Subject: Slew drive for our small solar tracker

We build single-post solar trackers and need a slew drive: a sealed unit that turns the panel frame and also carries it. A controller runs the motor for a few seconds at a time. In between, the frame must stay put in the wind with the power off. We expect to need 3,000 a year.

The post's head is behind the drive and the panel frame in front. Each bolts on with six M10 screws on a 100 mm circle. The post also has a 76 mm pilot, 8 mm high, and the frame's bracket is open over 85 mm in the middle. Our gear motor gives 25 N m at 20 rpm. It has a 30 mm pilot 5 mm high, four M5 tie bolts on a 45 mm circle, and a 12 mm shaft with a 4 mm key, reaching 30 mm from its face.

The frame needs 350 N m and at least a quarter of a turn a minute. At rest the drive must hold 1,800 N m in a storm. It must also take 25 kN along its axis either way, 15 kN across it at the flange, and a tilting moment of 1,000 N m (10 kN, 100 mm in front of the flange). Rate each load alone, but tell us what happens when they combine. Play at the frame should be at most 0.25 degrees.

Without the motor, please stay within 220 mm high, 190 mm wide and 110 mm from post to frame, and under 15 kg, so that one fitter can lift it. It lives outdoors at -15 to +60 °C, to IP65, with one service visit a year.

We can pay about 180 euros apiece. The maker is an iron foundry with its own machine shop. It cuts gears, but has no machine for grinding or lapping their teeth.

The designer's answer:

## What the wind asks for

The storm torque governs the gearing, and the tilting moment governs the bearing support. The post and the frame occupy both ends of the output axis, so the motor must lie across it.

At 20 rpm from the motor, a quarter of a turn a minute allows a ratio of at most 80. At 30% efficiency, 350 N m from 25 N m needs at least 47. I take 62:1, which gives 0.32 rpm.

## Holding without a brake

| Option | At the brief's limits | Verdict |
|---|---|---|
| Planetary gears and a brake | Motor wants the axis that post and frame occupy; the brake adds cost and a part that can fail | No |
| Two-start worm of the same size | Lead angle 6.4°, close to the friction angle at rest of about 7.5° | No: may creep |
| Single-start cylindrical worm | 29 kN on two or three teeth, about 12 kN each | No |
| Single-start hourglass worm | 29 kN on seven teeth, about 4 kN each on average | Chosen |

The tooth force is 1,800 N m / 0.062 m = 29 kN. The worm wraps 42° of the wheel, and 42/360 × 62 is seven teeth. Its lead angle is 3.2° at the throat, well under the friction angle.

The wheel has 62 teeth of module 2 on a 124.1 mm pitch circle, 80 mm from the worm's axis. I leave it cylindrical, because a wheel hollowed to match the worm could not slide into mesh along its axis. Its helix is 2.7°, since the thread's lead angle falls toward the worm's ends. The thread's flanks fall back by 0.08 mm there, so that teeth enter unloaded.

With friction of 0.12 and 25° flanks, efficiency is tan 3.2° / tan 10.7° = 0.30. The motor must then give 350 / (62 × 0.30) = 19 N m.

## A post that does not yield

| Output support | At the brief's limits | Verdict |
|---|---|---|
| Purpose-made slewing ring | Compact, but a special bearing at 3,000 a year | No: cost |
| Two 45 mm bearings on a straight post | 1,740 N m at the foot gives 194 MPa, before the fillet raises it | No |
| 45 mm bearing in front, 60 mm behind, stepped post | 82 MPa at the foot | Chosen |

The 10 kN load acts 174 mm in front of the post's foot, which makes 1,740 N m. I estimate that the 4 mm fillet raises the stress 2.2 times. That is about 430 MPa on the straight post and 180 MPa on the stepped one; ductile iron yields at 300 to 320 MPa. I estimate about the same stress at the step to 45 mm, which has a 3.5 mm fillet.

A bearing right against the shoulder would leave room for a fillet of only 1.5 mm, because the bearing's corner must clear it. The stress would then reach about 230 MPa. Gusts reverse, and even a smooth bar of this iron endures only about 220 MPa of reversed bending. The rear bearing therefore sits on a loose steel collar, 5 mm thick and chamfered to clear the fillet.

The post is cast in one piece with the housing. The tapered bearings are back to back, which widens their effective spread. A push goes through the collar to the post's shoulder. A pull goes through a retainer and four M8 screws: 25 kN / 4 / 36.6 mm² = 171 MPa each, in class 10.9.

The retainer is screwed down hard on the post. A shim of 0.4 to 1.2 mm between its rim and the front cone sets the bearing preload, so screw torque and preload stay independent.

## Where the worm's thrust goes

Each end of the worm runs in a 25 mm tapered bearing. Thrust passes from cone to cup, through a shim, and into the spigot of a bolted plate. Four M6 screws share 29 kN: 7.25 kN / 20.1 mm² = 361 MPa, under 40% of yield. The two shims centre the throat and set the end play.

The worm's largest diameter is 47.8 mm, so it enters through the 52 mm bearing seat.

## Rain out, old grease out

A lip seal runs on the 115 mm flange and another on the worm's nose. O-rings squeezed by 20% close both plates and the retainer's screw holes. The frame's open bracket leaves room for a third seal round the retainer. Its lip points outward and has no spring, so spent grease lifts it and leaves there.

The nipple feeds the barrel right under the thread. Fresh grease therefore passes the mesh and both output bearings on its way out. The fill is 0.35 litres of lithium EP2. The seals and O-rings are NBR, which suits the temperature range.

## Pieces and how they are made

| Piece | Material | Process | What it asks of the shape |
|---|---|---|---|
| Housing | Ductile iron | Sand cast with one core, milled, bored, painted | Parting through the worm's axis, 1° draft |
| Worm wheel with flange | 42CrMo4 | Forged, turned, hobbed, teeth induction hardened, seats ground | Flange (115 mm) below the tooth roots (119.1 mm), so the hob runs out |
| Worm shaft | 31CrMoV9 | Turned, thread chased, nitrided, journals ground | Round thread root, chip room behind the keyway |
| Retainer | C45 | Turned, drilled, seal track ground, outer face painted | Lead-in for the seal |
| Collar | C45 | Turned, both faces ground | Chamfer that clears the foot's fillet |
| Motor adapter, end cap | 42CrMo4 | Milled square, then turned | Spigot, groove and seal seat in one chucking |
| Shims | Stainless steel 304 | Laser cut | Plain rings |

The maker can't finish a worm thread after hardening. I therefore nitride it, which distorts it far less than quenching would. A steel wheel is acceptable against a steel worm because they slide at only about 0.04 m/s (36 mm diameter at 20 rpm).

Bearings, seals, O-rings, screws and nipple are catalogue items.

## Getting the wheel past the worm

1. Press the cones onto the worm and slide it into the barrel with its cups. Fit shims and plates, and gauge the end play.
2. Press both output cups into the wheel on the bench, so no pressing force passes through rollers or teeth. Lay the front cone in its cup. Slide the collar onto the post, chamfer first, and the rear cone after it.
3. Lower the wheel over the post, letting it turn into mesh. Its stub teeth measure 127.1 mm over the tips and pass the seal's 128 mm shoulder.
4. Pick the retainer shim, lay in the O-ring, and screw the retainer down.
5. Press in the inner and outer seals, fit the nipple and fill with grease.

## Check against the brief

| Target | Verdict |
|---|---|
| 220 × 190 × 110 mm | Met: 199.5 mm high with the nipple, 172 mm wide over the screw heads, 97.5 mm deep |
| Under 15 kg | Met: about 13 kg |
| Post, frame and motor faces | Met: six M10 on 100 mm at both ends, 76 mm recess 9.5 mm deep, 80 mm seal seat within the 85 mm opening; for the motor a 30 mm pilot bore 9 mm deep, four M5 on 45 mm, and a 12 mm keyed bore ending 2 mm beyond the shaft |
| 350 N m from a 25 N m motor | To be tested, also at -15 °C: the calculated 19 N m leaves 6 N m for drag of seals, bearings and grease |
| At least 0.25 rpm | Met: 0.32 rpm |
| Hold 1,800 N m, power off | To be tested: the worst tooth is estimated at 5 kN; its root stress, the worm bearings' static load and the M10 screws' grip to be worked out first |
| 25 kN along the axis | To be tested: retainer screws at 171 MPa; retainer's bending and bearings' static ratings to be checked |
| 15 kN across the axis | To be tested: 15 kN × 74 mm gives 52 MPa at the post's foot, about 115 MPa in its fillet |
| 1,000 N m tilting | To be tested: about 180 MPa in the fillet; stress in the 14 mm floor under the post to be worked out; front bearing load to be checked against its static rating |
| Play of 0.25° | To be tested: 0.14° in the mesh at nominal centres, which leaves 0.11° for the worm's end play, play in the bearing seats, the tolerance of the centres and running-in; these are to be added up |
| IP65, -15 to +60 °C | To be tested |
| Yearly service | Greasing and a check of bolt torque; interval to be tested |
| 3,000 a year | Casting, forging and bar work suit it; capacity to be confirmed |
| 180 euros | Not costed; quotes are needed before release. Catalogue bearings, a one-piece wheel and flange, and a thread chased on the lathe serve it |

Weak spots, of which the combined loads and the storm rating stay open:

- **Combined loads:** at full storm torque the worm pushes the wheel sideways with 32 kN, 37 mm in front of the post's foot. In line with the full tilting moment, that makes 2,920 N m and about 300 MPa in the post's fillet, where its skin begins to yield. With 15 kN across the flange in line too, it is about 420 MPa. The post would not bend over, but the ratings hold only one at a time. Even 300 MPa is more than this iron endures in reversal. The buyer must therefore say which loads peak together; if these do, the post's foot and rear bearing must grow. The bearings' combined load is still to be worked out.
- **Storm rating:** it is static, not for repeated reversal. Gusts do reverse, though, and a crack in the post or the teeth could drop the frame or let it swing. Before release, post and teeth must pass a fatigue test under reversed storm loads.
- **Worm thread:** it keeps feed marks of about 0.05 mm, which must run in.
- **Output seal tracks:** they are ground but not hardened, which relies on the slow speed.
- **Casting:** the bosses' free corners are thick and fed through thinner walls, so the mould needs chills there.
- **Earthing:** greased bearings are no earth path, so the fitting instructions must call for a flexible strap from panel frame to post, with slack for the full swing.

design.py (build123d, millimetres) builds the pieces and their assembly, and ends with product, the parts list, where each made piece names the folder of its shop programs. Its other words: bodies: what moves as one, the first standing still; joins: how the copies of a body hold; joints: a tree, each at 0 in the pose drawn; couples: gears, screws, belts and cables; order: each copy with the way it comes from, and how far; show: about six seconds of the product at work; stands: false if it is held, hung or bolted down; mounted: what a wall, door or bench holds; part_of: the larger machine; carries: the load of its use; yearly: how many are made in a year; spec: the ratings, loads, sizes and flows of such a product; lead: screwed in along its way; tools: tool points with their payload; fills: oil, gas, sand, potting or vacuum in a vessel, not drawn; tolerances: datums, sizes and fits that matter, by piece.

FILE: design.py
from math import acos, cos, degrees, pi, radians, sin, tan

from build123d import *


# Hourglass worm, one start, right hand, wrapped round a helical wheel
MODULE, TEETH, PRESSURE_ANGLE, BACKLASH, CENTRES = 2, 62, 25, 0.15, 80
HELIX = 2.7  # of the wheel: the thread's lead angle is 3.2 at the throat and less toward its ends
ADDENDUM, DEDENDUM = 0.75 * MODULE, 1.25 * MODULE  # stub teeth, which pass the outer seal's shoulder
PITCH_D = MODULE * TEETH / cos(radians(HELIX))
WRAP, END_RELIEF = 21, 0.08  # degrees of the wheel to each side of the throat; how far the flanks fall back there, so that they enter unloaded
THROAT_R, TURNS = PITCH_D / 2 - MODULE, int(WRAP * TEETH / 360) + 1
WHEEL_LEAD = pi * PITCH_D / tan(radians(HELIX))

# Tapered roller bearings 32009, 32012 and 33205 to ISO 355: bore, outside, width, cone width, cup width, corner
MAIN_BORE, MAIN_OD, MAIN_T, MAIN_B, MAIN_C, MAIN_CORNER = MAIN_BEARING = 45, 75, 20, 20, 15.5, 1
REAR_BORE, REAR_OD, REAR_T, REAR_B, REAR_C, REAR_CORNER = REAR_BEARING = 60, 95, 23, 23, 17.5, 1.5
WORM_BORE, WORM_OD, WORM_T, WORM_B, WORM_C, WORM_CORNER = WORM_BEARING = 25, 52, 22, 22, 18, 1
RACE_ANGLE, SEAT_CORNER, CAGE_ROOM = 14, 0.6, 4

# Fits: the rings that turn are tight, the fixed ones slide so that shims can set them
CUP_TIGHT, CONE_TIGHT, SLIDING, SPIGOT_PLAY = 0.04, 0.02, 0.02, 0.05
CUP_SEAT_D, REAR_SEAT_D, JOURNAL_D = MAIN_OD - CUP_TIGHT, REAR_OD - CUP_TIGHT, WORM_BORE + CONE_TIGHT
POST_D, FOOT_D, WORM_SEAT_D = MAIN_BORE - SLIDING, REAR_BORE - SLIDING, WORM_OD + SLIDING
SHIM_T, WORM_SHIM_D = 0.5, 51.5  # picked from 0.2 to 1.1 thick on assembly; one size is drawn
RETAINER_SHIM_T, RETAINER_SHIM_BORE = 1, 45.2  # picked likewise from 0.4 to 1.2
EDGE, SMALL_EDGE, LEAD_IN, LIP_LEAD, LEAD_IN_ANGLE = 1, 0.5, 1, 1.5, 30
LEAD_IN_R, LIP_LEAD_R = (length * tan(radians(LEAD_IN_ANGLE)) for length in (LEAD_IN, LIP_LEAD))

# Screw patterns: circle, count, first angle, thread, depth of thread
MOUNT_PCD, MOUNT_N, MOUNT_START, MOUNT_M, MOUNT_DEPTH = 100, 6, 90, 10, 15
POST_PCD, POST_N, POST_START, POST_M, POST_DEPTH = 26, 4, 0, 8, 16
PLATE_PCD, PLATE_N, PLATE_START, PLATE_M, PLATE_DEPTH = 75, 4, 45, 6, 16
MOTOR_PCD, MOTOR_N, MOTOR_START, MOTOR_M, MOTOR_DEPTH = 45, 4, 45, 5, 8
PITCH, CLEARANCE, DRILL_ANGLE = {5: 0.8, 6: 1, 8: 1.25, 10: 1.5}, {6: 6.6, 8: 9}, 140
SCREW_HEAD = {6: (10, 5), 8: (13, 6)}  # ISO 4762: head and key
POST_SCREW_L, ADAPTER_SCREW_L, CAP_SCREW_L = 20, 25, 20

# Housing: z runs along the output axis from the plane of the worm, where the mould parts
DRUM_D, DRUM_FRONT, DRUM_BACK = 152, 34.5, -51
BOSS, BOSS_R, BOSS_IN, BOSS_OUT, LEDGE = 68, 7.5, 43, 70, -41
DRAFT = 1  # the sides lean from the parting
CAST_R, BLEND_ARC = 3, 140
EDGE_BREAK = 0.4  # on the milled rims, ledges and plate seats; cut but not drawn
PAD_D, PAD_Z, RECESS_D, RECESS_Z = 126, -60.5, 76, -51  # fixed face and its pilot bore
ROOM_D, FLOOR_Z, CHAMBER_D, CHAMBER_L, ROOM_SLOPE = 134, -36, 54, 84, 2  # cored rooms for wheel and worm
COLLAR_D, COLLAR_Z, COLLAR_T, COLLAR_BORE, COLLAR_SEAT_D = 76, -32, 5, 60.2, 78  # a loose collar holds the rear cone clear of the foot's fillet
FOOT_Z, FOOT_FILLET, STEP_FILLET, RECESS_FILLET = COLLAR_Z - COLLAR_T, 4, 3.5, 1.5  # the post is stepped, and thickest where the tilting moment is largest
POST_RING_BORE, POST_RING_CORD, POST_GROOVE_D, POST_GROOVE_W, POST_GROOVE_DEPTH = 36, 2, 39, 2.5, 1.6  # O-ring round the four screws, squeezed 20%

# Wheel and retainer
FLANGE_D, FLANGE_Z = 115, 37
FACE_WIDTH, HUB_D, HUB_Z, RIB_D, REAR_RIB_D, WHEEL_CORNER = 24, 112, -28, 67, 86, 1.5
UNDERCUT_W, UNDERCUT_DEPTH = 2.5, 0.3  # run-out for grinding the cup seats, DIN 509 E
RETAINER_D, RETAINER_Z, COUNTERBORE_D = 55, 36, 14
RETAINER_T, SOCKET_D, SOCKET_DEPTH, STUB_L = 15, 10, 8, 5  # a stub centres the retainer in a reamed socket of the post
POST_Z = RETAINER_Z - RETAINER_T  # the retainer is screwed down hard on the post, whichever shim lies between its rim and the cone
CONE_Z = POST_Z - RETAINER_SHIM_T
RIB_FRONT, RIB_BACK = CONE_Z - MAIN_T, COLLAR_Z + REAR_T
STEP_Z = RIB_FRONT - CAGE_ROOM

# Adapter and cap
ADAPTER_T, CAP_T, PILOT_D = 12, 8, 30
SPIGOT_D, SPIGOT_L, RELIEF_D, RELIEF_DEPTH = WORM_OD - SPIGOT_PLAY, 7.5, 44, 3.5
RING_BORE, RING_CORD, GROOVE_D, GROOVE_W, GROOVE_Z = 48, 2, 48.8, 2.7, -3.8  # O-ring, squeezed 20%

# Worm shaft
NECK_D, NOSE_D, NOSE_Z = 32, 22, 76
CREST_R, CREST_Z = CENTRES - THROAT_R * cos(radians(WRAP)), THROAT_R * sin(radians(WRAP))
NECK_Z = CREST_Z + CREST_R - NECK_D / 2
SHOULDER_Z = BOSS_OUT - SPIGOT_L - SHIM_T - WORM_T
JOURNAL_Z = SHOULDER_Z + WORM_B
INPUT_D, INPUT_DEPTH, KEY_W, KEY_TOP, KEY_L = 12, 26, 4, 7.8, 18  # for a motor shaft with a DIN 6885 key
CHIP_ROOM_D, CHIP_ROOM_W, CENTRE_DEPTH = 16.4, 3, 4

# Seals, in seats to DIN 3760: shaft, bore, width; their lips are led on over fitting sleeves
OUTER_SEAL, INNER_SEAL, INPUT_SEAL = (FLANGE_D, 130, 12), (RETAINER_D, 80, 8), (NOSE_D, 35, 7)
OUTER_SEAL_FACE = FLANGE_Z - LIP_LEAD
OUTER_SEAL_Z, INNER_SEAL_Z, INPUT_SEAL_Z = OUTER_SEAL_FACE - OUTER_SEAL[2], RETAINER_Z - INNER_SEAL[2], 3  # shoulders that stop them
STOP_D, STOP_Z = 128, 19.5  # bore and end of the outer seal's shoulder
SEAL_TIGHT, LIP_TIGHT = 0.3, 0.6  # on the diameter

# Grease nipple to DIN 71412 A, on a spot face under the barrel: the standard head, solid, and its taper thread straight
NIPPLE_M, NIPPLE_THREAD_L, NIPPLE_HEX, NIPPLE_HEX_H, NIPPLE_HEAD, NIPPLE_H = 8, 5.5, 9, 3.5, 6.5, 10.5
SPOT_D, SPOT_DEPTH = 12, 1
NIPPLE_Y = SPOT_DEPTH - CENTRES - BOSS / 2
AXIS_HEIGHT = NIPPLE_H - NIPPLE_Y


def turned(outline):
    """Revolves corners (radius, z) about the z axis; a third number rounds that corner."""
    with BuildPart() as body:
        with BuildSketch(Plane.XZ) as section:
            Polygon(*[corner[:2] for corner in outline], align=None)
            for r, z, radius in (corner for corner in outline if len(corner) == 3):
                fillet(section.vertices().sort_by_distance((r, z))[0], radius)
        revolve(axis=Axis.Z)
    return body.part


def mirrored(corners):
    """The same corners on the other side of z = 0, in reverse order."""
    return [(r, -z, *radius) for r, z, *radius in corners[::-1]]


def drill_point(d):
    return d / 2 / tan(radians(DRILL_ANGLE / 2))


def drilled(m, depth):
    """Depth of the tap drill's full diameter under a blind thread."""
    return depth + 2.5 * PITCH[m]


def tapped_hole(m, depth):
    """A blind thread below z = 0, with the tap drill's end under it."""
    d, end = m - PITCH[m], drilled(m, depth)
    return turned([(0, 0), (m / 2, 0), (m / 2, -depth), (d / 2, -depth), (d / 2, -end), (0, -end - drill_point(d))])


def housing_body(back=PAD_Z):
    """The outside of the casting; the pattern carries stock on the back."""
    slope, r = tan(radians(DRAFT)), DRUM_D / 2
    bottom = -CENTRES - BOSS / 2 - slope * (BOSS / 2 - BOSS_R)
    with BuildPart() as body:
        # Cheeks and square bosses
        with BuildSketch():
            Polygon((-r, 0), (-r, bottom), (-BOSS_IN, bottom), (-BOSS_IN, -CENTRES), (BOSS_IN, -CENTRES), (BOSS_IN, bottom), (r, bottom), (r, 0), align=None)
        extrude(amount=BOSS / 2)
        draft(body.faces().filter_by(Axis.X) + body.faces().group_by(Axis.Y)[0], Plane.XY, DRAFT)
        fillet(body.edges().group_by(Axis.Z)[-1].group_by(Axis.Y)[0], BOSS_R)
        mirror(about=Plane.XY)
        # Barrel and drum
        with Locations((0, -CENTRES, 0)):
            Cylinder(BOSS / 2, BOSS_IN + BOSS_OUT, rotation=(0, 90, 0))
        add(turned([(0, back), (PAD_D / 2, back), (PAD_D / 2 + 0.5, DRUM_BACK, CAST_R),
                    (r + slope * DRUM_BACK, DRUM_BACK, CAST_R), (r, 0), (r - slope * DRUM_FRONT, DRUM_FRONT), (0, DRUM_FRONT)]))
        # Blend of the drum into the back of the barrel
        with BuildSketch(Plane.XZ.rotated((0, 0, -90 - BLEND_ARC / 2))):
            with Locations((r + slope * DRUM_BACK, -BOSS / 2 + 0.1)):
                Rectangle(2 * CAST_R, 2 * CAST_R)
                with Locations((CAST_R, -CAST_R)):
                    Circle(CAST_R, mode=Mode.SUBTRACT)
        revolve(axis=Axis.Z, revolution_arc=BLEND_ARC)
    return body.part


def make_housing():
    seal, post, foot, seat = OUTER_SEAL[1] / 2, POST_D / 2, FOOT_D / 2, WORM_SEAT_D / 2
    with BuildPart() as housing:
        add(housing_body())
        # Seal seat and wheel room round the fixed post
        add(turned([(0, DRUM_FRONT), (seal + LEAD_IN_R, DRUM_FRONT), (seal, DRUM_FRONT - LEAD_IN), (seal, OUTER_SEAL_Z),
                    (STOP_D / 2, OUTER_SEAL_Z), (STOP_D / 2, STOP_Z), (ROOM_D / 2, STOP_Z - ROOM_SLOPE, CAST_R),
                    (ROOM_D / 2, FLOOR_Z, CAST_R), (COLLAR_SEAT_D / 2, FLOOR_Z), (COLLAR_SEAT_D / 2, FOOT_Z, SEAT_CORNER), (foot, FOOT_Z, FOOT_FILLET),
                    (foot, STEP_Z - LEAD_IN), (foot - LEAD_IN_R, STEP_Z), (post, STEP_Z, STEP_FILLET), (post, POST_Z - LEAD_IN), (post - LEAD_IN_R, POST_Z),
                    (SOCKET_D / 2 + SMALL_EDGE, POST_Z), (SOCKET_D / 2, POST_Z - SMALL_EDGE), (SOCKET_D / 2, POST_Z - SOCKET_DEPTH), (0, POST_Z - SOCKET_DEPTH - drill_point(SOCKET_D))]), mode=Mode.SUBTRACT)
        # O-ring groove and threads in the post's end
        with BuildSketch(Plane.XY.offset(POST_Z)):
            Circle((POST_GROOVE_D + POST_GROOVE_W) / 2)
            Circle((POST_GROOVE_D - POST_GROOVE_W) / 2, mode=Mode.SUBTRACT)
        extrude(amount=-POST_GROOVE_DEPTH, mode=Mode.SUBTRACT)
        with Locations((0, 0, POST_Z)), PolarLocations(POST_PCD / 2, POST_N, POST_START):
            add(tapped_hole(POST_M, POST_DEPTH), mode=Mode.SUBTRACT)
        # Milled seats of the two plates, each under a ledge
        for side in (1, -1):
            with Locations((side * (BOSS_OUT + BOSS / 2), LEDGE - BOSS, 0)):
                Box(BOSS, 2 * BOSS, 2 * BOSS, mode=Mode.SUBTRACT)
            with Locations(Plane((side * BOSS_OUT, -CENTRES, 0), z_dir=(side, 0, 0))), PolarLocations(PLATE_PCD / 2, PLATE_N, PLATE_START):
                add(tapped_hole(PLATE_M, PLATE_DEPTH), mode=Mode.SUBTRACT)
        # Worm chamber between its two bearing seats
        half = [(CHAMBER_D / 2, CHAMBER_L / 2 - ROOM_SLOPE), (seat, CHAMBER_L / 2), (seat, BOSS_OUT - LEAD_IN), (seat + LEAD_IN_R, BOSS_OUT), (0, BOSS_OUT)]
        with Locations(Plane.YZ.shift_origin((0, -CENTRES, 0))):
            add(turned(mirrored(half) + half), mode=Mode.SUBTRACT)
        # Pilot bore and six M10 on PCD 100 for the tracker's post
        add(turned([(0, RECESS_Z), (RECESS_D / 2, RECESS_Z, RECESS_FILLET), (RECESS_D / 2, PAD_Z + LEAD_IN), (RECESS_D / 2 + LEAD_IN_R, PAD_Z), (0, PAD_Z)]), mode=Mode.SUBTRACT)
        with Locations(Plane((0, 0, PAD_Z), x_dir=(1, 0, 0), z_dir=(0, 0, -1))), PolarLocations(MOUNT_PCD / 2, MOUNT_N, MOUNT_START):
            add(tapped_hole(MOUNT_M, MOUNT_DEPTH), mode=Mode.SUBTRACT)
        # Spot face and thread of the grease nipple
        with Locations(Plane((0, NIPPLE_Y - SPOT_DEPTH, 0), z_dir=(0, -1, 0))):
            CounterBoreHole(NIPPLE_M / 2, SPOT_D / 2, SPOT_DEPTH, depth=BOSS / 4)
    return housing.part


def half_tooth(r):
    """Half the angle that a tooth without backlash takes up at radius r of the wheel."""
    at_pitch = radians(PRESSURE_ANGLE)
    at_r = acos(PITCH_D / 2 * cos(at_pitch) / r)
    return 90 / TEETH + degrees(tan(at_pitch) - at_pitch - tan(at_r) + at_r)


def half_groove(r, angle):
    """The same for the worm's groove, where the worm has turned by angle from the throat: a tooth and the end relief."""
    return half_tooth(r) + degrees(END_RELIEF * (angle / TEETH / WRAP) ** 8 / (PITCH_D / 2))


def tooth_gap():
    """One involute gap of the wheel, across the x axis."""
    radii = PITCH_D / 2 - DEDENDUM, PITCH_D / 2, PITCH_D / 2 + DEDENDUM
    flank = [Vector(r, 0).rotate(Axis.Z, 180 / TEETH - half_tooth(r) + degrees(BACKLASH / PITCH_D)) for r in radii]
    with BuildSketch() as gap:
        with BuildLine():
            mirror(ThreePointArc(*flank), Plane.XZ)
            for end in (flank[0], flank[-1]):
                Line(end, (end.X, -end.Y))
        make_face()
    return gap.face()


def groove_section(angle):
    """The worm's groove at that angle, with a round root, laid in the xz plane."""
    radii = THROAT_R - SMALL_EDGE, PITCH_D / 2, PITCH_D / 2 + ADDENDUM
    left, right = ([Vector(-r, 0).rotate(Axis.Y, side * half_groove(r, angle)) for r in radii] for side in (1, -1))
    with BuildLine() as tooth:
        ThreePointArc(*left)
        TangentArc(left[-1], right[-1], tangent=tooth.edge() % 1)
        ThreePointArc(*right[::-1])
        Line(right[0], left[0])
    return Pos(X=CENTRES) * Rot(Y=angle / TEETH) * tooth.wire()


def worm_groove(turn):
    """One turn of the groove; turn 0 is at the throat."""
    angles = [360 * turn + step for step in range(-180, 181, 20)]
    return Solid.make_loft([Rot(Z=angle) * groove_section(angle) for angle in angles])


def undercut(r, z, side):
    """Corners from a bore of radius r to its shoulder at z; the bore lies on that side of the shoulder."""
    return [(r, z + side * UNDERCUT_W), (r + UNDERCUT_DEPTH, z + side * UNDERCUT_W / 2), (r + UNDERCUT_DEPTH, z, SEAT_CORNER)]


def make_worm_wheel():
    tip, flange, hub, w = PITCH_D / 2 + ADDENDUM, FLANGE_D / 2, HUB_D / 2, FACE_WIDTH / 2
    seal, front, rear = INNER_SEAL[1] / 2, CUP_SEAT_D / 2, REAR_SEAT_D / 2
    twist = 360 * FACE_WIDTH / WHEEL_LEAD
    with BuildPart() as wheel:
        # Output flange, gear rim and hub; inside, two cup seats with a rib between them, and the inner seal's seat
        add(turned([(seal + LEAD_IN_R, FLANGE_Z), (flange - LIP_LEAD_R, FLANGE_Z), (flange, FLANGE_Z - LIP_LEAD), (flange, w, WHEEL_CORNER),
                    (tip - EDGE, w), (tip, w - EDGE), (tip, EDGE - w), (tip - EDGE, -w),
                    (hub, -w, WHEEL_CORNER), (hub, HUB_Z + EDGE), (hub - EDGE, HUB_Z), (rear + LEAD_IN_R, HUB_Z), (rear, HUB_Z + LEAD_IN), *undercut(rear, RIB_BACK, -1),
                    (REAR_RIB_D / 2, RIB_BACK), (REAR_RIB_D / 2, RIB_BACK + CAGE_ROOM, WHEEL_CORNER), (RIB_D / 2, RIB_BACK + CAGE_ROOM), (RIB_D / 2, RIB_FRONT),
                    *undercut(front, RIB_FRONT, 1)[::-1], (front, INNER_SEAL_Z - LEAD_IN), (front + LEAD_IN_R, INNER_SEAL_Z), (seal, INNER_SEAL_Z, SEAT_CORNER), (seal, FLANGE_Z - LEAD_IN)]))
        # Helical teeth
        gap = Solid.extrude_linear_with_rotation(tooth_gap(), (0, 0, 0), (0, 0, FACE_WIDTH), twist)
        with Locations((0, 0, -w)), PolarLocations(0, TEETH, (360 / TEETH - twist) / 2):
            add(gap, mode=Mode.SUBTRACT)
        # Six M10 on PCD 100 for the panel frame
        with Locations((0, 0, FLANGE_Z)), PolarLocations(MOUNT_PCD / 2, MOUNT_N, MOUNT_START):
            add(tapped_hole(MOUNT_M, MOUNT_DEPTH), mode=Mode.SUBTRACT)
    return wheel.part


def make_worm_shaft():
    neck, journal, nose, bore = NECK_D / 2, JOURNAL_D / 2, NOSE_D / 2, INPUT_D / 2
    bottom, key_end = NOSE_Z - INPUT_DEPTH, NOSE_Z - KEY_L
    with BuildPart() as worm:
        half = [(CREST_R, CREST_Z), (neck, NECK_Z), (neck, SHOULDER_Z), (journal, SHOULDER_Z, SEAT_CORNER),
                (journal, JOURNAL_Z - SMALL_EDGE), (journal - SMALL_EDGE, JOURNAL_Z)]
        centre = [(0, CENTRE_DEPTH - JOURNAL_Z), (CENTRE_DEPTH * tan(radians(LEAD_IN_ANGLE)), -JOURNAL_Z)]
        add(turned([*centre, *mirrored(half), *half, (nose, JOURNAL_Z, SEAT_CORNER), (nose, NOSE_Z - LIP_LEAD), (nose - LIP_LEAD_R, NOSE_Z),
                    (bore + LEAD_IN_R, NOSE_Z), (bore, NOSE_Z - LEAD_IN), (bore, bottom), (0, bottom - drill_point(INPUT_D))]))
        # Throat and thread
        Torus(CENTRES, THROAT_R, mode=Mode.SUBTRACT)
        for turn in range(-TURNS, TURNS + 1):
            add(worm_groove(turn), mode=Mode.SUBTRACT)
        # Keyway, with room for the chip behind it
        with Locations((0, 0, key_end)):
            Box(KEY_TOP, KEY_W, KEY_L, align=(Align.MIN, Align.CENTER, Align.MIN), mode=Mode.SUBTRACT)
            Cylinder(CHIP_ROOM_D / 2, CHIP_ROOM_W, align=(Align.CENTER, Align.CENTER, Align.MAX), mode=Mode.SUBTRACT)
    return worm.part


def make_retainer():
    r, stub = RETAINER_D / 2, (SOCKET_D - SPIGOT_PLAY) / 2
    with BuildPart() as retainer:
        add(turned([(0, RETAINER_T), (r - LIP_LEAD_R, RETAINER_T), (r, RETAINER_T - LIP_LEAD), (r, 0), (stub, 0),
                    (stub, SMALL_EDGE - STUB_L), (stub - SMALL_EDGE, -STUB_L), (0, -STUB_L)]))
        with Locations((0, 0, RETAINER_T)), PolarLocations(POST_PCD / 2, POST_N, POST_START):
            CounterBoreHole(CLEARANCE[POST_M] / 2, COUNTERBORE_D / 2, POST_M)
    return retainer.part


def make_collar():
    """Stands on z = 0, with a chamfer there that clears the fillet of the post's foot."""
    r, bore, chamfer = COLLAR_D / 2, COLLAR_BORE / 2, FOOT_FILLET + 0.2
    return turned([(bore, COLLAR_T), (bore, chamfer), (bore + chamfer, 0), (r - SMALL_EDGE, 0), (r, SMALL_EDGE),
                   (r, COLLAR_T - SMALL_EDGE), (r - SMALL_EDGE, COLLAR_T)])


def end_plate(thickness):
    """A square plate on z = 0, with the spigot that holds a bearing cup and carries an O-ring."""
    r, groove, relief, near, far = SPIGOT_D / 2, GROOVE_D / 2, RELIEF_D / 2, GROOVE_Z + GROOVE_W / 2, GROOVE_Z - GROOVE_W / 2
    with BuildPart() as plate:
        with BuildSketch():
            RectangleRounded(BOSS, BOSS, BOSS_R)
            with PolarLocations(PLATE_PCD / 2, PLATE_N, PLATE_START):
                Circle(CLEARANCE[PLATE_M] / 2, mode=Mode.SUBTRACT)
        extrude(amount=thickness)
        add(turned([(0, 0), (r, 0), (r, near), (groove, near), (groove, far), (r, far), (r, SMALL_EDGE - SPIGOT_L), (r - SMALL_EDGE, -SPIGOT_L),
                    (relief, -SPIGOT_L), (relief, RELIEF_DEPTH - SPIGOT_L), (0, RELIEF_DEPTH - SPIGOT_L)]))
    return plate.part


def make_motor_adapter():
    seat, pilot, mouth = INPUT_SEAL[1] / 2, PILOT_D / 2, RELIEF_DEPTH - SPIGOT_L
    with BuildPart() as adapter:
        add(end_plate(ADAPTER_T))
        # Pilot bore of the gear motor, with the seal's seat behind it
        add(turned([(0, ADAPTER_T), (pilot + SMALL_EDGE, ADAPTER_T), (pilot, ADAPTER_T - SMALL_EDGE), (pilot, INPUT_SEAL_Z), (seat, INPUT_SEAL_Z),
                    (seat, mouth + SMALL_EDGE), (seat + SMALL_EDGE, mouth), (0, mouth)]), mode=Mode.SUBTRACT)
        # Four M5 on PCD 45 for the tie bolts of a through-bolted planetary gear motor
        with Locations((0, 0, ADAPTER_T)), PolarLocations(MOTOR_PCD / 2, MOTOR_N, MOTOR_START):
            add(tapped_hole(MOTOR_M, MOTOR_DEPTH), mode=Mode.SUBTRACT)
    return adapter.part


def make_end_cap():
    return end_plate(CAP_T)  # plain outer face


def shim_ring(bore, outside, thickness):
    with BuildPart() as shim:
        with BuildSketch():
            Circle(outside / 2)
            Circle(bore / 2, mode=Mode.SUBTRACT)
        extrude(amount=thickness)
    return shim.part


def make_retainer_shim():
    return shim_ring(RETAINER_SHIM_BORE, RETAINER_D, RETAINER_SHIM_T)


def make_worm_shim():
    return shim_ring(RELIEF_D, WORM_SHIM_D, SHIM_T)


def make_bearing(bore, outside, width, cone_width, cup_width, corner):
    """The cone, back face on z = 0, and the cup, back face on z = width."""
    # Rollers and cage are one ring with the cone
    ri, ro, start, end = bore / 2, outside / 2, width - cup_width, cone_width - 1
    rib = ri + 0.4 * (ro - ri)

    def race(z):
        return ro - 1.2 - (z - start) * tan(radians(RACE_ANGLE)), z

    cone = turned([(ri, 0, corner), (rib, 0), (rib, 2), race(start), race(end), (ri + 2, end), (ri + 2, cone_width), (ri, cone_width)])
    cup = turned([race(start), (ro, start), (ro, width, corner), race(width)])
    return cone, cup


def make_lip_seal(shaft, bore, width):
    """Closed face on z = 0; the lip points down, toward the grease, and presses on the shaft."""
    # Steel case, garter spring and dust lip are one ring with the rubber
    ri, ro = shaft / 2, (bore + SEAL_TIGHT) / 2
    return turned([(ro, 0), (ro, -width), (ro - 1.5, -width), (ro - 1.5, -2), (ri + 2.2, -2), (ri + 2.2, 1 - width),
                   (ri + 1, 1 - width), (ri - LIP_TIGHT / 2, 2.5 - width), (ri + 0.7, -2), (ri + 0.3, -0.8), (ri + 1, 0)])


def make_wiper_seal(shaft, bore, width):
    """Closed face on z = 0; the lip has no spring and points up: it sheds rain, and lifts to let air and spent grease out."""
    # The steel case is one ring with the rubber
    ri, ro = shaft / 2, (bore + SEAL_TIGHT) / 2
    return turned([(ro, 0), (ro, -width, SEAT_CORNER), (ro - 1.5, -width), (ro - 1.5, -2), (ri + 3.5, -2), (ri + 3.5, 1 - width), (ri + 1, 1 - width),
                   (ri - LIP_TIGHT / 2, -2.2), (ri + 0.7, -1.8), (ri + 2, 2.5 - width), (ri + 2, 0)])


def make_o_ring(bore, cord):
    return Torus((bore + cord) / 2, cord / 2)


def make_screw(m, length):
    head, key = SCREW_HEAD[m]
    with BuildPart() as screw:
        add(turned([(0, m), (head / 2, m, m / 8), (head / 2, 0), (m / 2, 0), (m / 2, SMALL_EDGE - length), (m / 2 - SMALL_EDGE, -length), (0, -length)]))
        with BuildSketch(Plane.XY.offset(m)):
            RegularPolygon(key / 2, 6, major_radius=False)
        extrude(amount=-0.55 * m, mode=Mode.SUBTRACT)
    return screw.part


def make_grease_nipple():
    r = NIPPLE_HEAD / 2
    with BuildPart() as nipple:
        add(turned([(0, -NIPPLE_THREAD_L), (NIPPLE_M / 2, -NIPPLE_THREAD_L), (NIPPLE_M / 2, NIPPLE_HEX_H), (r, NIPPLE_HEX_H),
                    (r - 1, NIPPLE_H - 5), (r, NIPPLE_H - 3, 2), (r - 1.2, NIPPLE_H), (0, NIPPLE_H)]))
        with BuildSketch():
            RegularPolygon(NIPPLE_HEX / 2, 6, major_radius=False)
        extrude(amount=NIPPLE_HEX_H)
    return nipple.part


if __name__ == "__main__":
    drum = Location((0, 0, AXIS_HEIGHT), (90, 0, 0))
    barrel = Location((0, 0, AXIS_HEIGHT - CENTRES), (0, 90, 0))
    flip = Rot(180, 0, 0)
    adapter, cap = barrel * Pos(Z=BOSS_OUT), barrel * flip * Pos(Z=BOSS_OUT)
    front, rear = drum * Pos(Z=CONE_Z) * flip, drum * Pos(Z=COLLAR_Z)
    worm_places = barrel * Pos(Z=SHOULDER_Z), barrel * flip * Pos(Z=SHOULDER_Z)
    corners = PolarLocations(PLATE_PCD / 2, PLATE_N, PLATE_START).locations
    main_cone, main_cup = make_bearing(*MAIN_BEARING)
    rear_cone, rear_cup = make_bearing(*REAR_BEARING)
    worm_cone, worm_cup = make_bearing(*WORM_BEARING)
    o_ring = make_o_ring(RING_BORE, RING_CORD)
    worm_shim = make_worm_shim()
    post_screw, adapter_screw, cap_screw = make_screw(POST_M, POST_SCREW_L), make_screw(PLATE_M, ADAPTER_SCREW_L), make_screw(PLATE_M, CAP_SCREW_L)
    assembly = Compound(children=[
        drum * make_housing(),  # Housing-1
        drum * make_worm_wheel(),  # Worm wheel-1
        barrel * make_worm_shaft(),  # Worm shaft-1
        drum * Pos(Z=POST_Z) * make_retainer(),  # Retainer-1
        drum * Pos(Z=CONE_Z) * make_retainer_shim(),  # Retainer shim-1
        drum * Pos(Z=FOOT_Z) * make_collar(),  # Collar-1
        adapter * make_motor_adapter(),  # Motor adapter-1
        cap * make_end_cap(),  # End cap-1
        *[plate * Pos(Z=-SPIGOT_L - SHIM_T) * worm_shim for plate in (adapter, cap)],  # Worm shim
        front * main_cone,  # Output bearing cone-1
        front * main_cup,  # Output bearing cup-1
        rear * rear_cone,  # Rear bearing cone-1
        rear * rear_cup,  # Rear bearing cup-1
        *[place * worm_cone for place in worm_places],  # Worm bearing cone
        *[place * worm_cup for place in worm_places],  # Worm bearing cup
        drum * Pos(Z=OUTER_SEAL_FACE) * make_lip_seal(*OUTER_SEAL),  # Outer seal-1
        drum * Pos(Z=RETAINER_Z) * make_wiper_seal(*INNER_SEAL),  # Inner seal-1
        adapter * Pos(Z=INPUT_SEAL_Z) * make_lip_seal(*INPUT_SEAL),  # Input seal-1
        *[plate * Pos(Z=GROOVE_Z) * o_ring for plate in (adapter, cap)],  # O-ring
        drum * Pos(Z=POST_Z - POST_GROOVE_DEPTH / 2) * make_o_ring(POST_RING_BORE, POST_RING_CORD),  # Retainer O-ring-1
        *[drum * Pos(Z=RETAINER_Z - POST_M) * place * post_screw for place in PolarLocations(POST_PCD / 2, POST_N, POST_START)],  # Retainer screw
        *[adapter * Pos(Z=ADAPTER_T) * place * adapter_screw for place in corners],  # Adapter screw
        *[cap * Pos(Z=CAP_T) * place * cap_screw for place in corners],  # Cap screw
        drum * Location((0, NIPPLE_Y, 0), (90, 0, 0)) * make_grease_nipple(),  # Grease nipple-1
    ])


def copies(name, count):
    return [f"{name}-{k + 1}" for k in range(count)]


def bearing(name, k):
    return [f"{name} bearing cone-{k}", f"{name} bearing cup-{k}"]


def screw(m, length):
    return {"bought": f"ISO4762 M{m}x{length} 10.9, zinc flake, with threadlocker patch", "finish": "zinc steel"}


def lip_seal(shaft, bore, width):
    return {"bought": f"radial shaft seal DIN 3760 AS {shaft}x{bore}x{width} NBR", "material": "rubber NBR", "finish": "black rubber"}


BLACK = "#242424 paint"
MAIN_UNIT = {"bought": "tapered roller bearing 32009 X, 45x75x20", "material": "bearing steel 100Cr6", "finish": "steel"}
REAR_UNIT = {"bought": "tapered roller bearing 32012 X, 60x95x23", "material": "bearing steel 100Cr6", "finish": "steel"}
WORM_UNIT = {"bought": "tapered roller bearing 33205, 25x52x22", "material": "bearing steel 100Cr6", "finish": "steel"}
FRONT, BACK, RIGHT, LEFT, DOWN = [0, -1, 0], [0, 1, 0], [1, 0, 0], [-1, 0, 0], [0, 0, -1]
OUTPUT_AT, WORM_AT = [0, 0, AXIS_HEIGHT], [0, 0, AXIS_HEIGHT - CENTRES]

product = {
    "name": "Solar tracker slew drive, 3 inch",
    "yearly": 3000,
    "pieces": {
        "Housing": {"folder": "housing", "material": "ductile iron", "finish": "#2f5fa8 paint"},  # grade GJS-500-7; seats and the fixed face are bare
        "Worm wheel": {"folder": "worm_wheel", "material": "alloy steel 42CrMo4", "finish": BLACK},  # teeth and seats are bare
        "Worm shaft": {"folder": "worm_shaft", "material": "nitriding steel 31CrMoV9", "finish": "blackened steel"},
        "Retainer": {"folder": "retainer", "material": "steel C45", "finish": BLACK},
        "Retainer shim": {"folder": "retainer_shim", "material": "stainless steel 304", "finish": "stainless steel"},
        "Collar": {"folder": "collar", "material": "steel C45", "finish": "steel"},
        "Motor adapter": {"folder": "motor_adapter", "material": "alloy steel 42CrMo4", "finish": BLACK},
        "End cap": {"folder": "end_cap", "material": "alloy steel 42CrMo4", "finish": BLACK},
        "Worm shim": {"folder": "worm_shim", "material": "stainless steel 304", "finish": "stainless steel"},
        "Output bearing cone": MAIN_UNIT,
        "Output bearing cup": MAIN_UNIT,
        "Rear bearing cone": REAR_UNIT,
        "Rear bearing cup": REAR_UNIT,
        "Worm bearing cone": WORM_UNIT,
        "Worm bearing cup": WORM_UNIT,
        "Outer seal": lip_seal(*OUTER_SEAL),
        "Inner seal": {"bought": "wiper seal {}x{}x{} NBR on a steel case, lip outward".format(*INNER_SEAL), "material": "rubber NBR", "finish": "black rubber"},
        "Input seal": lip_seal(*INPUT_SEAL),
        "O-ring": {"bought": f"ORING {RING_BORE}x{RING_CORD}", "material": "rubber NBR"},
        "Retainer O-ring": {"bought": f"ORING {POST_RING_BORE}x{POST_RING_CORD}", "material": "rubber NBR"},
        "Retainer screw": screw(POST_M, POST_SCREW_L),
        "Adapter screw": screw(PLATE_M, ADAPTER_SCREW_L),
        "Cap screw": screw(PLATE_M, CAP_SCREW_L),
        "Grease nipple": {"bought": f"grease nipple DIN 71412 A M{NIPPLE_M}x{PITCH[NIPPLE_M]}", "material": "steel", "finish": "zinc steel",
                          "threads": [{"male": True, "d": NIPPLE_M, "pitch": PITCH[NIPPLE_M], "from": [0, 0, 0], "to": [0, 0, -NIPPLE_THREAD_L]}]},
    },
    # The post's two bearing seats set the output's play: the cones just slide on them
    "tolerances": {"Housing": {"features": [{"at": [0, POST_D / 2, CONE_Z - MAIN_B / 2], "size": "js7"}, {"at": [0, FOOT_D / 2, COLLAR_Z + REAR_B / 2], "size": "js7"}]}},
    "bodies": {
        "frame": ["Housing-1"],
        "wheel": ["Worm wheel-1", "Inner seal-1", "Output bearing cup-1", "Rear bearing cup-1"],
        "worm": ["Worm shaft-1", *copies("Worm bearing cone", 2)],
    },
    "joins": [
        ["Output bearing cup-1", "Worm wheel-1", "press"],
        ["Rear bearing cup-1", "Worm wheel-1", "press"],
        *[[cone, "Worm shaft-1", "press"] for cone in copies("Worm bearing cone", 2)],
        ["Outer seal-1", "Housing-1", "press"],
        ["Inner seal-1", "Worm wheel-1", "press"],
        ["Input seal-1", "Motor adapter-1", "press"],
    ],
    "joints": [
        {"name": "input", "type": "hinge", "on": "frame", "moves": "worm", "at": WORM_AT, "axis": [1, 0, 0]},
        {"name": "slew", "type": "hinge", "on": "frame", "moves": "wheel", "at": OUTPUT_AT, "axis": [0, 1, 0]},
    ],
    "couples": [{"follows": "slew", "drive": "input", "ratio": 1 / TEETH, "between": ["Worm wheel-1", "Worm shaft-1"]}],
    # Both cups are pressed into the wheel on the bench, with a ring anvil under its other end; the cones only slide onto the post
    # The rear cone waits on the post, and the worm's cups follow its cones; each bearing is listed as one step
    "order": [
        {"put": ["Housing-1"]},
        {"group": "worm", "steps": [{"put": ["Worm shaft-1"]}, {"put": bearing("Worm", 1), "from": RIGHT, "travel": 40}, {"put": bearing("Worm", 2), "from": LEFT, "travel": 25}]},
        {"put": ["@worm"], "from": RIGHT, "travel": 145},
        {"put": ["Worm shim-1"], "from": RIGHT, "travel": 20},
        {"group": "adapter", "steps": [{"put": ["Motor adapter-1"]}, {"put": ["Input seal-1"], "from": LEFT, "travel": 12}, {"put": ["O-ring-1"], "from": LEFT, "travel": 10}]},
        {"put": ["@adapter"], "from": RIGHT, "travel": 20},
        {"put": copies("Adapter screw", PLATE_N), "from": RIGHT, "travel": 30},
        {"put": ["Worm shim-2"], "from": LEFT, "travel": 20},
        {"group": "cap", "steps": [{"put": ["End cap-1"]}, {"put": ["O-ring-2"], "from": RIGHT, "travel": 10}]},
        {"put": ["@cap"], "from": LEFT, "travel": 20},
        {"put": copies("Cap screw", PLATE_N), "from": LEFT, "travel": 25},
        {"put": ["Collar-1"], "from": FRONT, "travel": 75},
        {"group": "wheel", "steps": [{"put": ["Worm wheel-1"]}, {"put": bearing("Rear", 1), "from": BACK, "travel": 25}, {"put": bearing("Output", 1), "from": FRONT, "travel": 40}]},
        {"put": ["@wheel"], "from": FRONT, "travel": 70, "lead": WHEEL_LEAD, "at": OUTPUT_AT},
        {"put": ["Retainer shim-1", "Retainer O-ring-1"], "from": FRONT, "travel": 25},
        {"put": ["Retainer-1"], "from": FRONT, "travel": 25},
        {"put": copies("Retainer screw", POST_N), "from": FRONT, "travel": 40},
        {"put": ["Inner seal-1", "Outer seal-1"], "from": FRONT, "travel": 15},
        {"put": ["Grease nipple-1"], "from": DOWN, "travel": 10},
    ],
    "show": [{"move": {"input": angle * TEETH}, "seconds": seconds, "steady": True} for angle, seconds in ((45, 1.5), (-45, 3), (0, 1.5))],
    "stands": False,
    "mounted": ["Housing-1"],
    "part_of": "solar tracker",
    # The case is packed full: grease from the nipple passes the mesh and both output bearings, and leaves under the inner seal's lip
    "fills": [{"in": "Housing-1", "of": "lithium grease EP2", "litres": 0.35}],
    "carries": [{"on": ["Worm wheel-1"], "newtons": 16600}],
    "spec": {
        "size": [172, 97.5, 199.5], "grams": 13000, "ip": 65,
        "mates": [["Worm wheel-1", f"PCD {MOUNT_PCD}"], ["Housing-1", f"PCD {MOUNT_PCD}"], ["Motor adapter-1", f"PCD {MOTOR_PCD}"]],
        "swap": {"pull": FRONT, "grip": "Housing-1", "live": False, "tools": True},
        "work": [{"drive": "input", "by": "motor", "out": "slew", "travel": 360 / TEETH, "newtons": 400000, "rated": 22000}],  # both turn without end; travel for one turn of the worm
        "loads": [
            {"joint": "slew", "newton_metres": 2000},  # holding torque, at rest
            *[{"on": "Worm wheel-1", "newtons": 30000, "way": way} for way in (FRONT, BACK)],
            {"on": "Worm wheel-1", "newtons": 11000, "way": DOWN, "at": [0, -FLANGE_Z - 100, AXIS_HEIGHT]},
        ],
    },
}
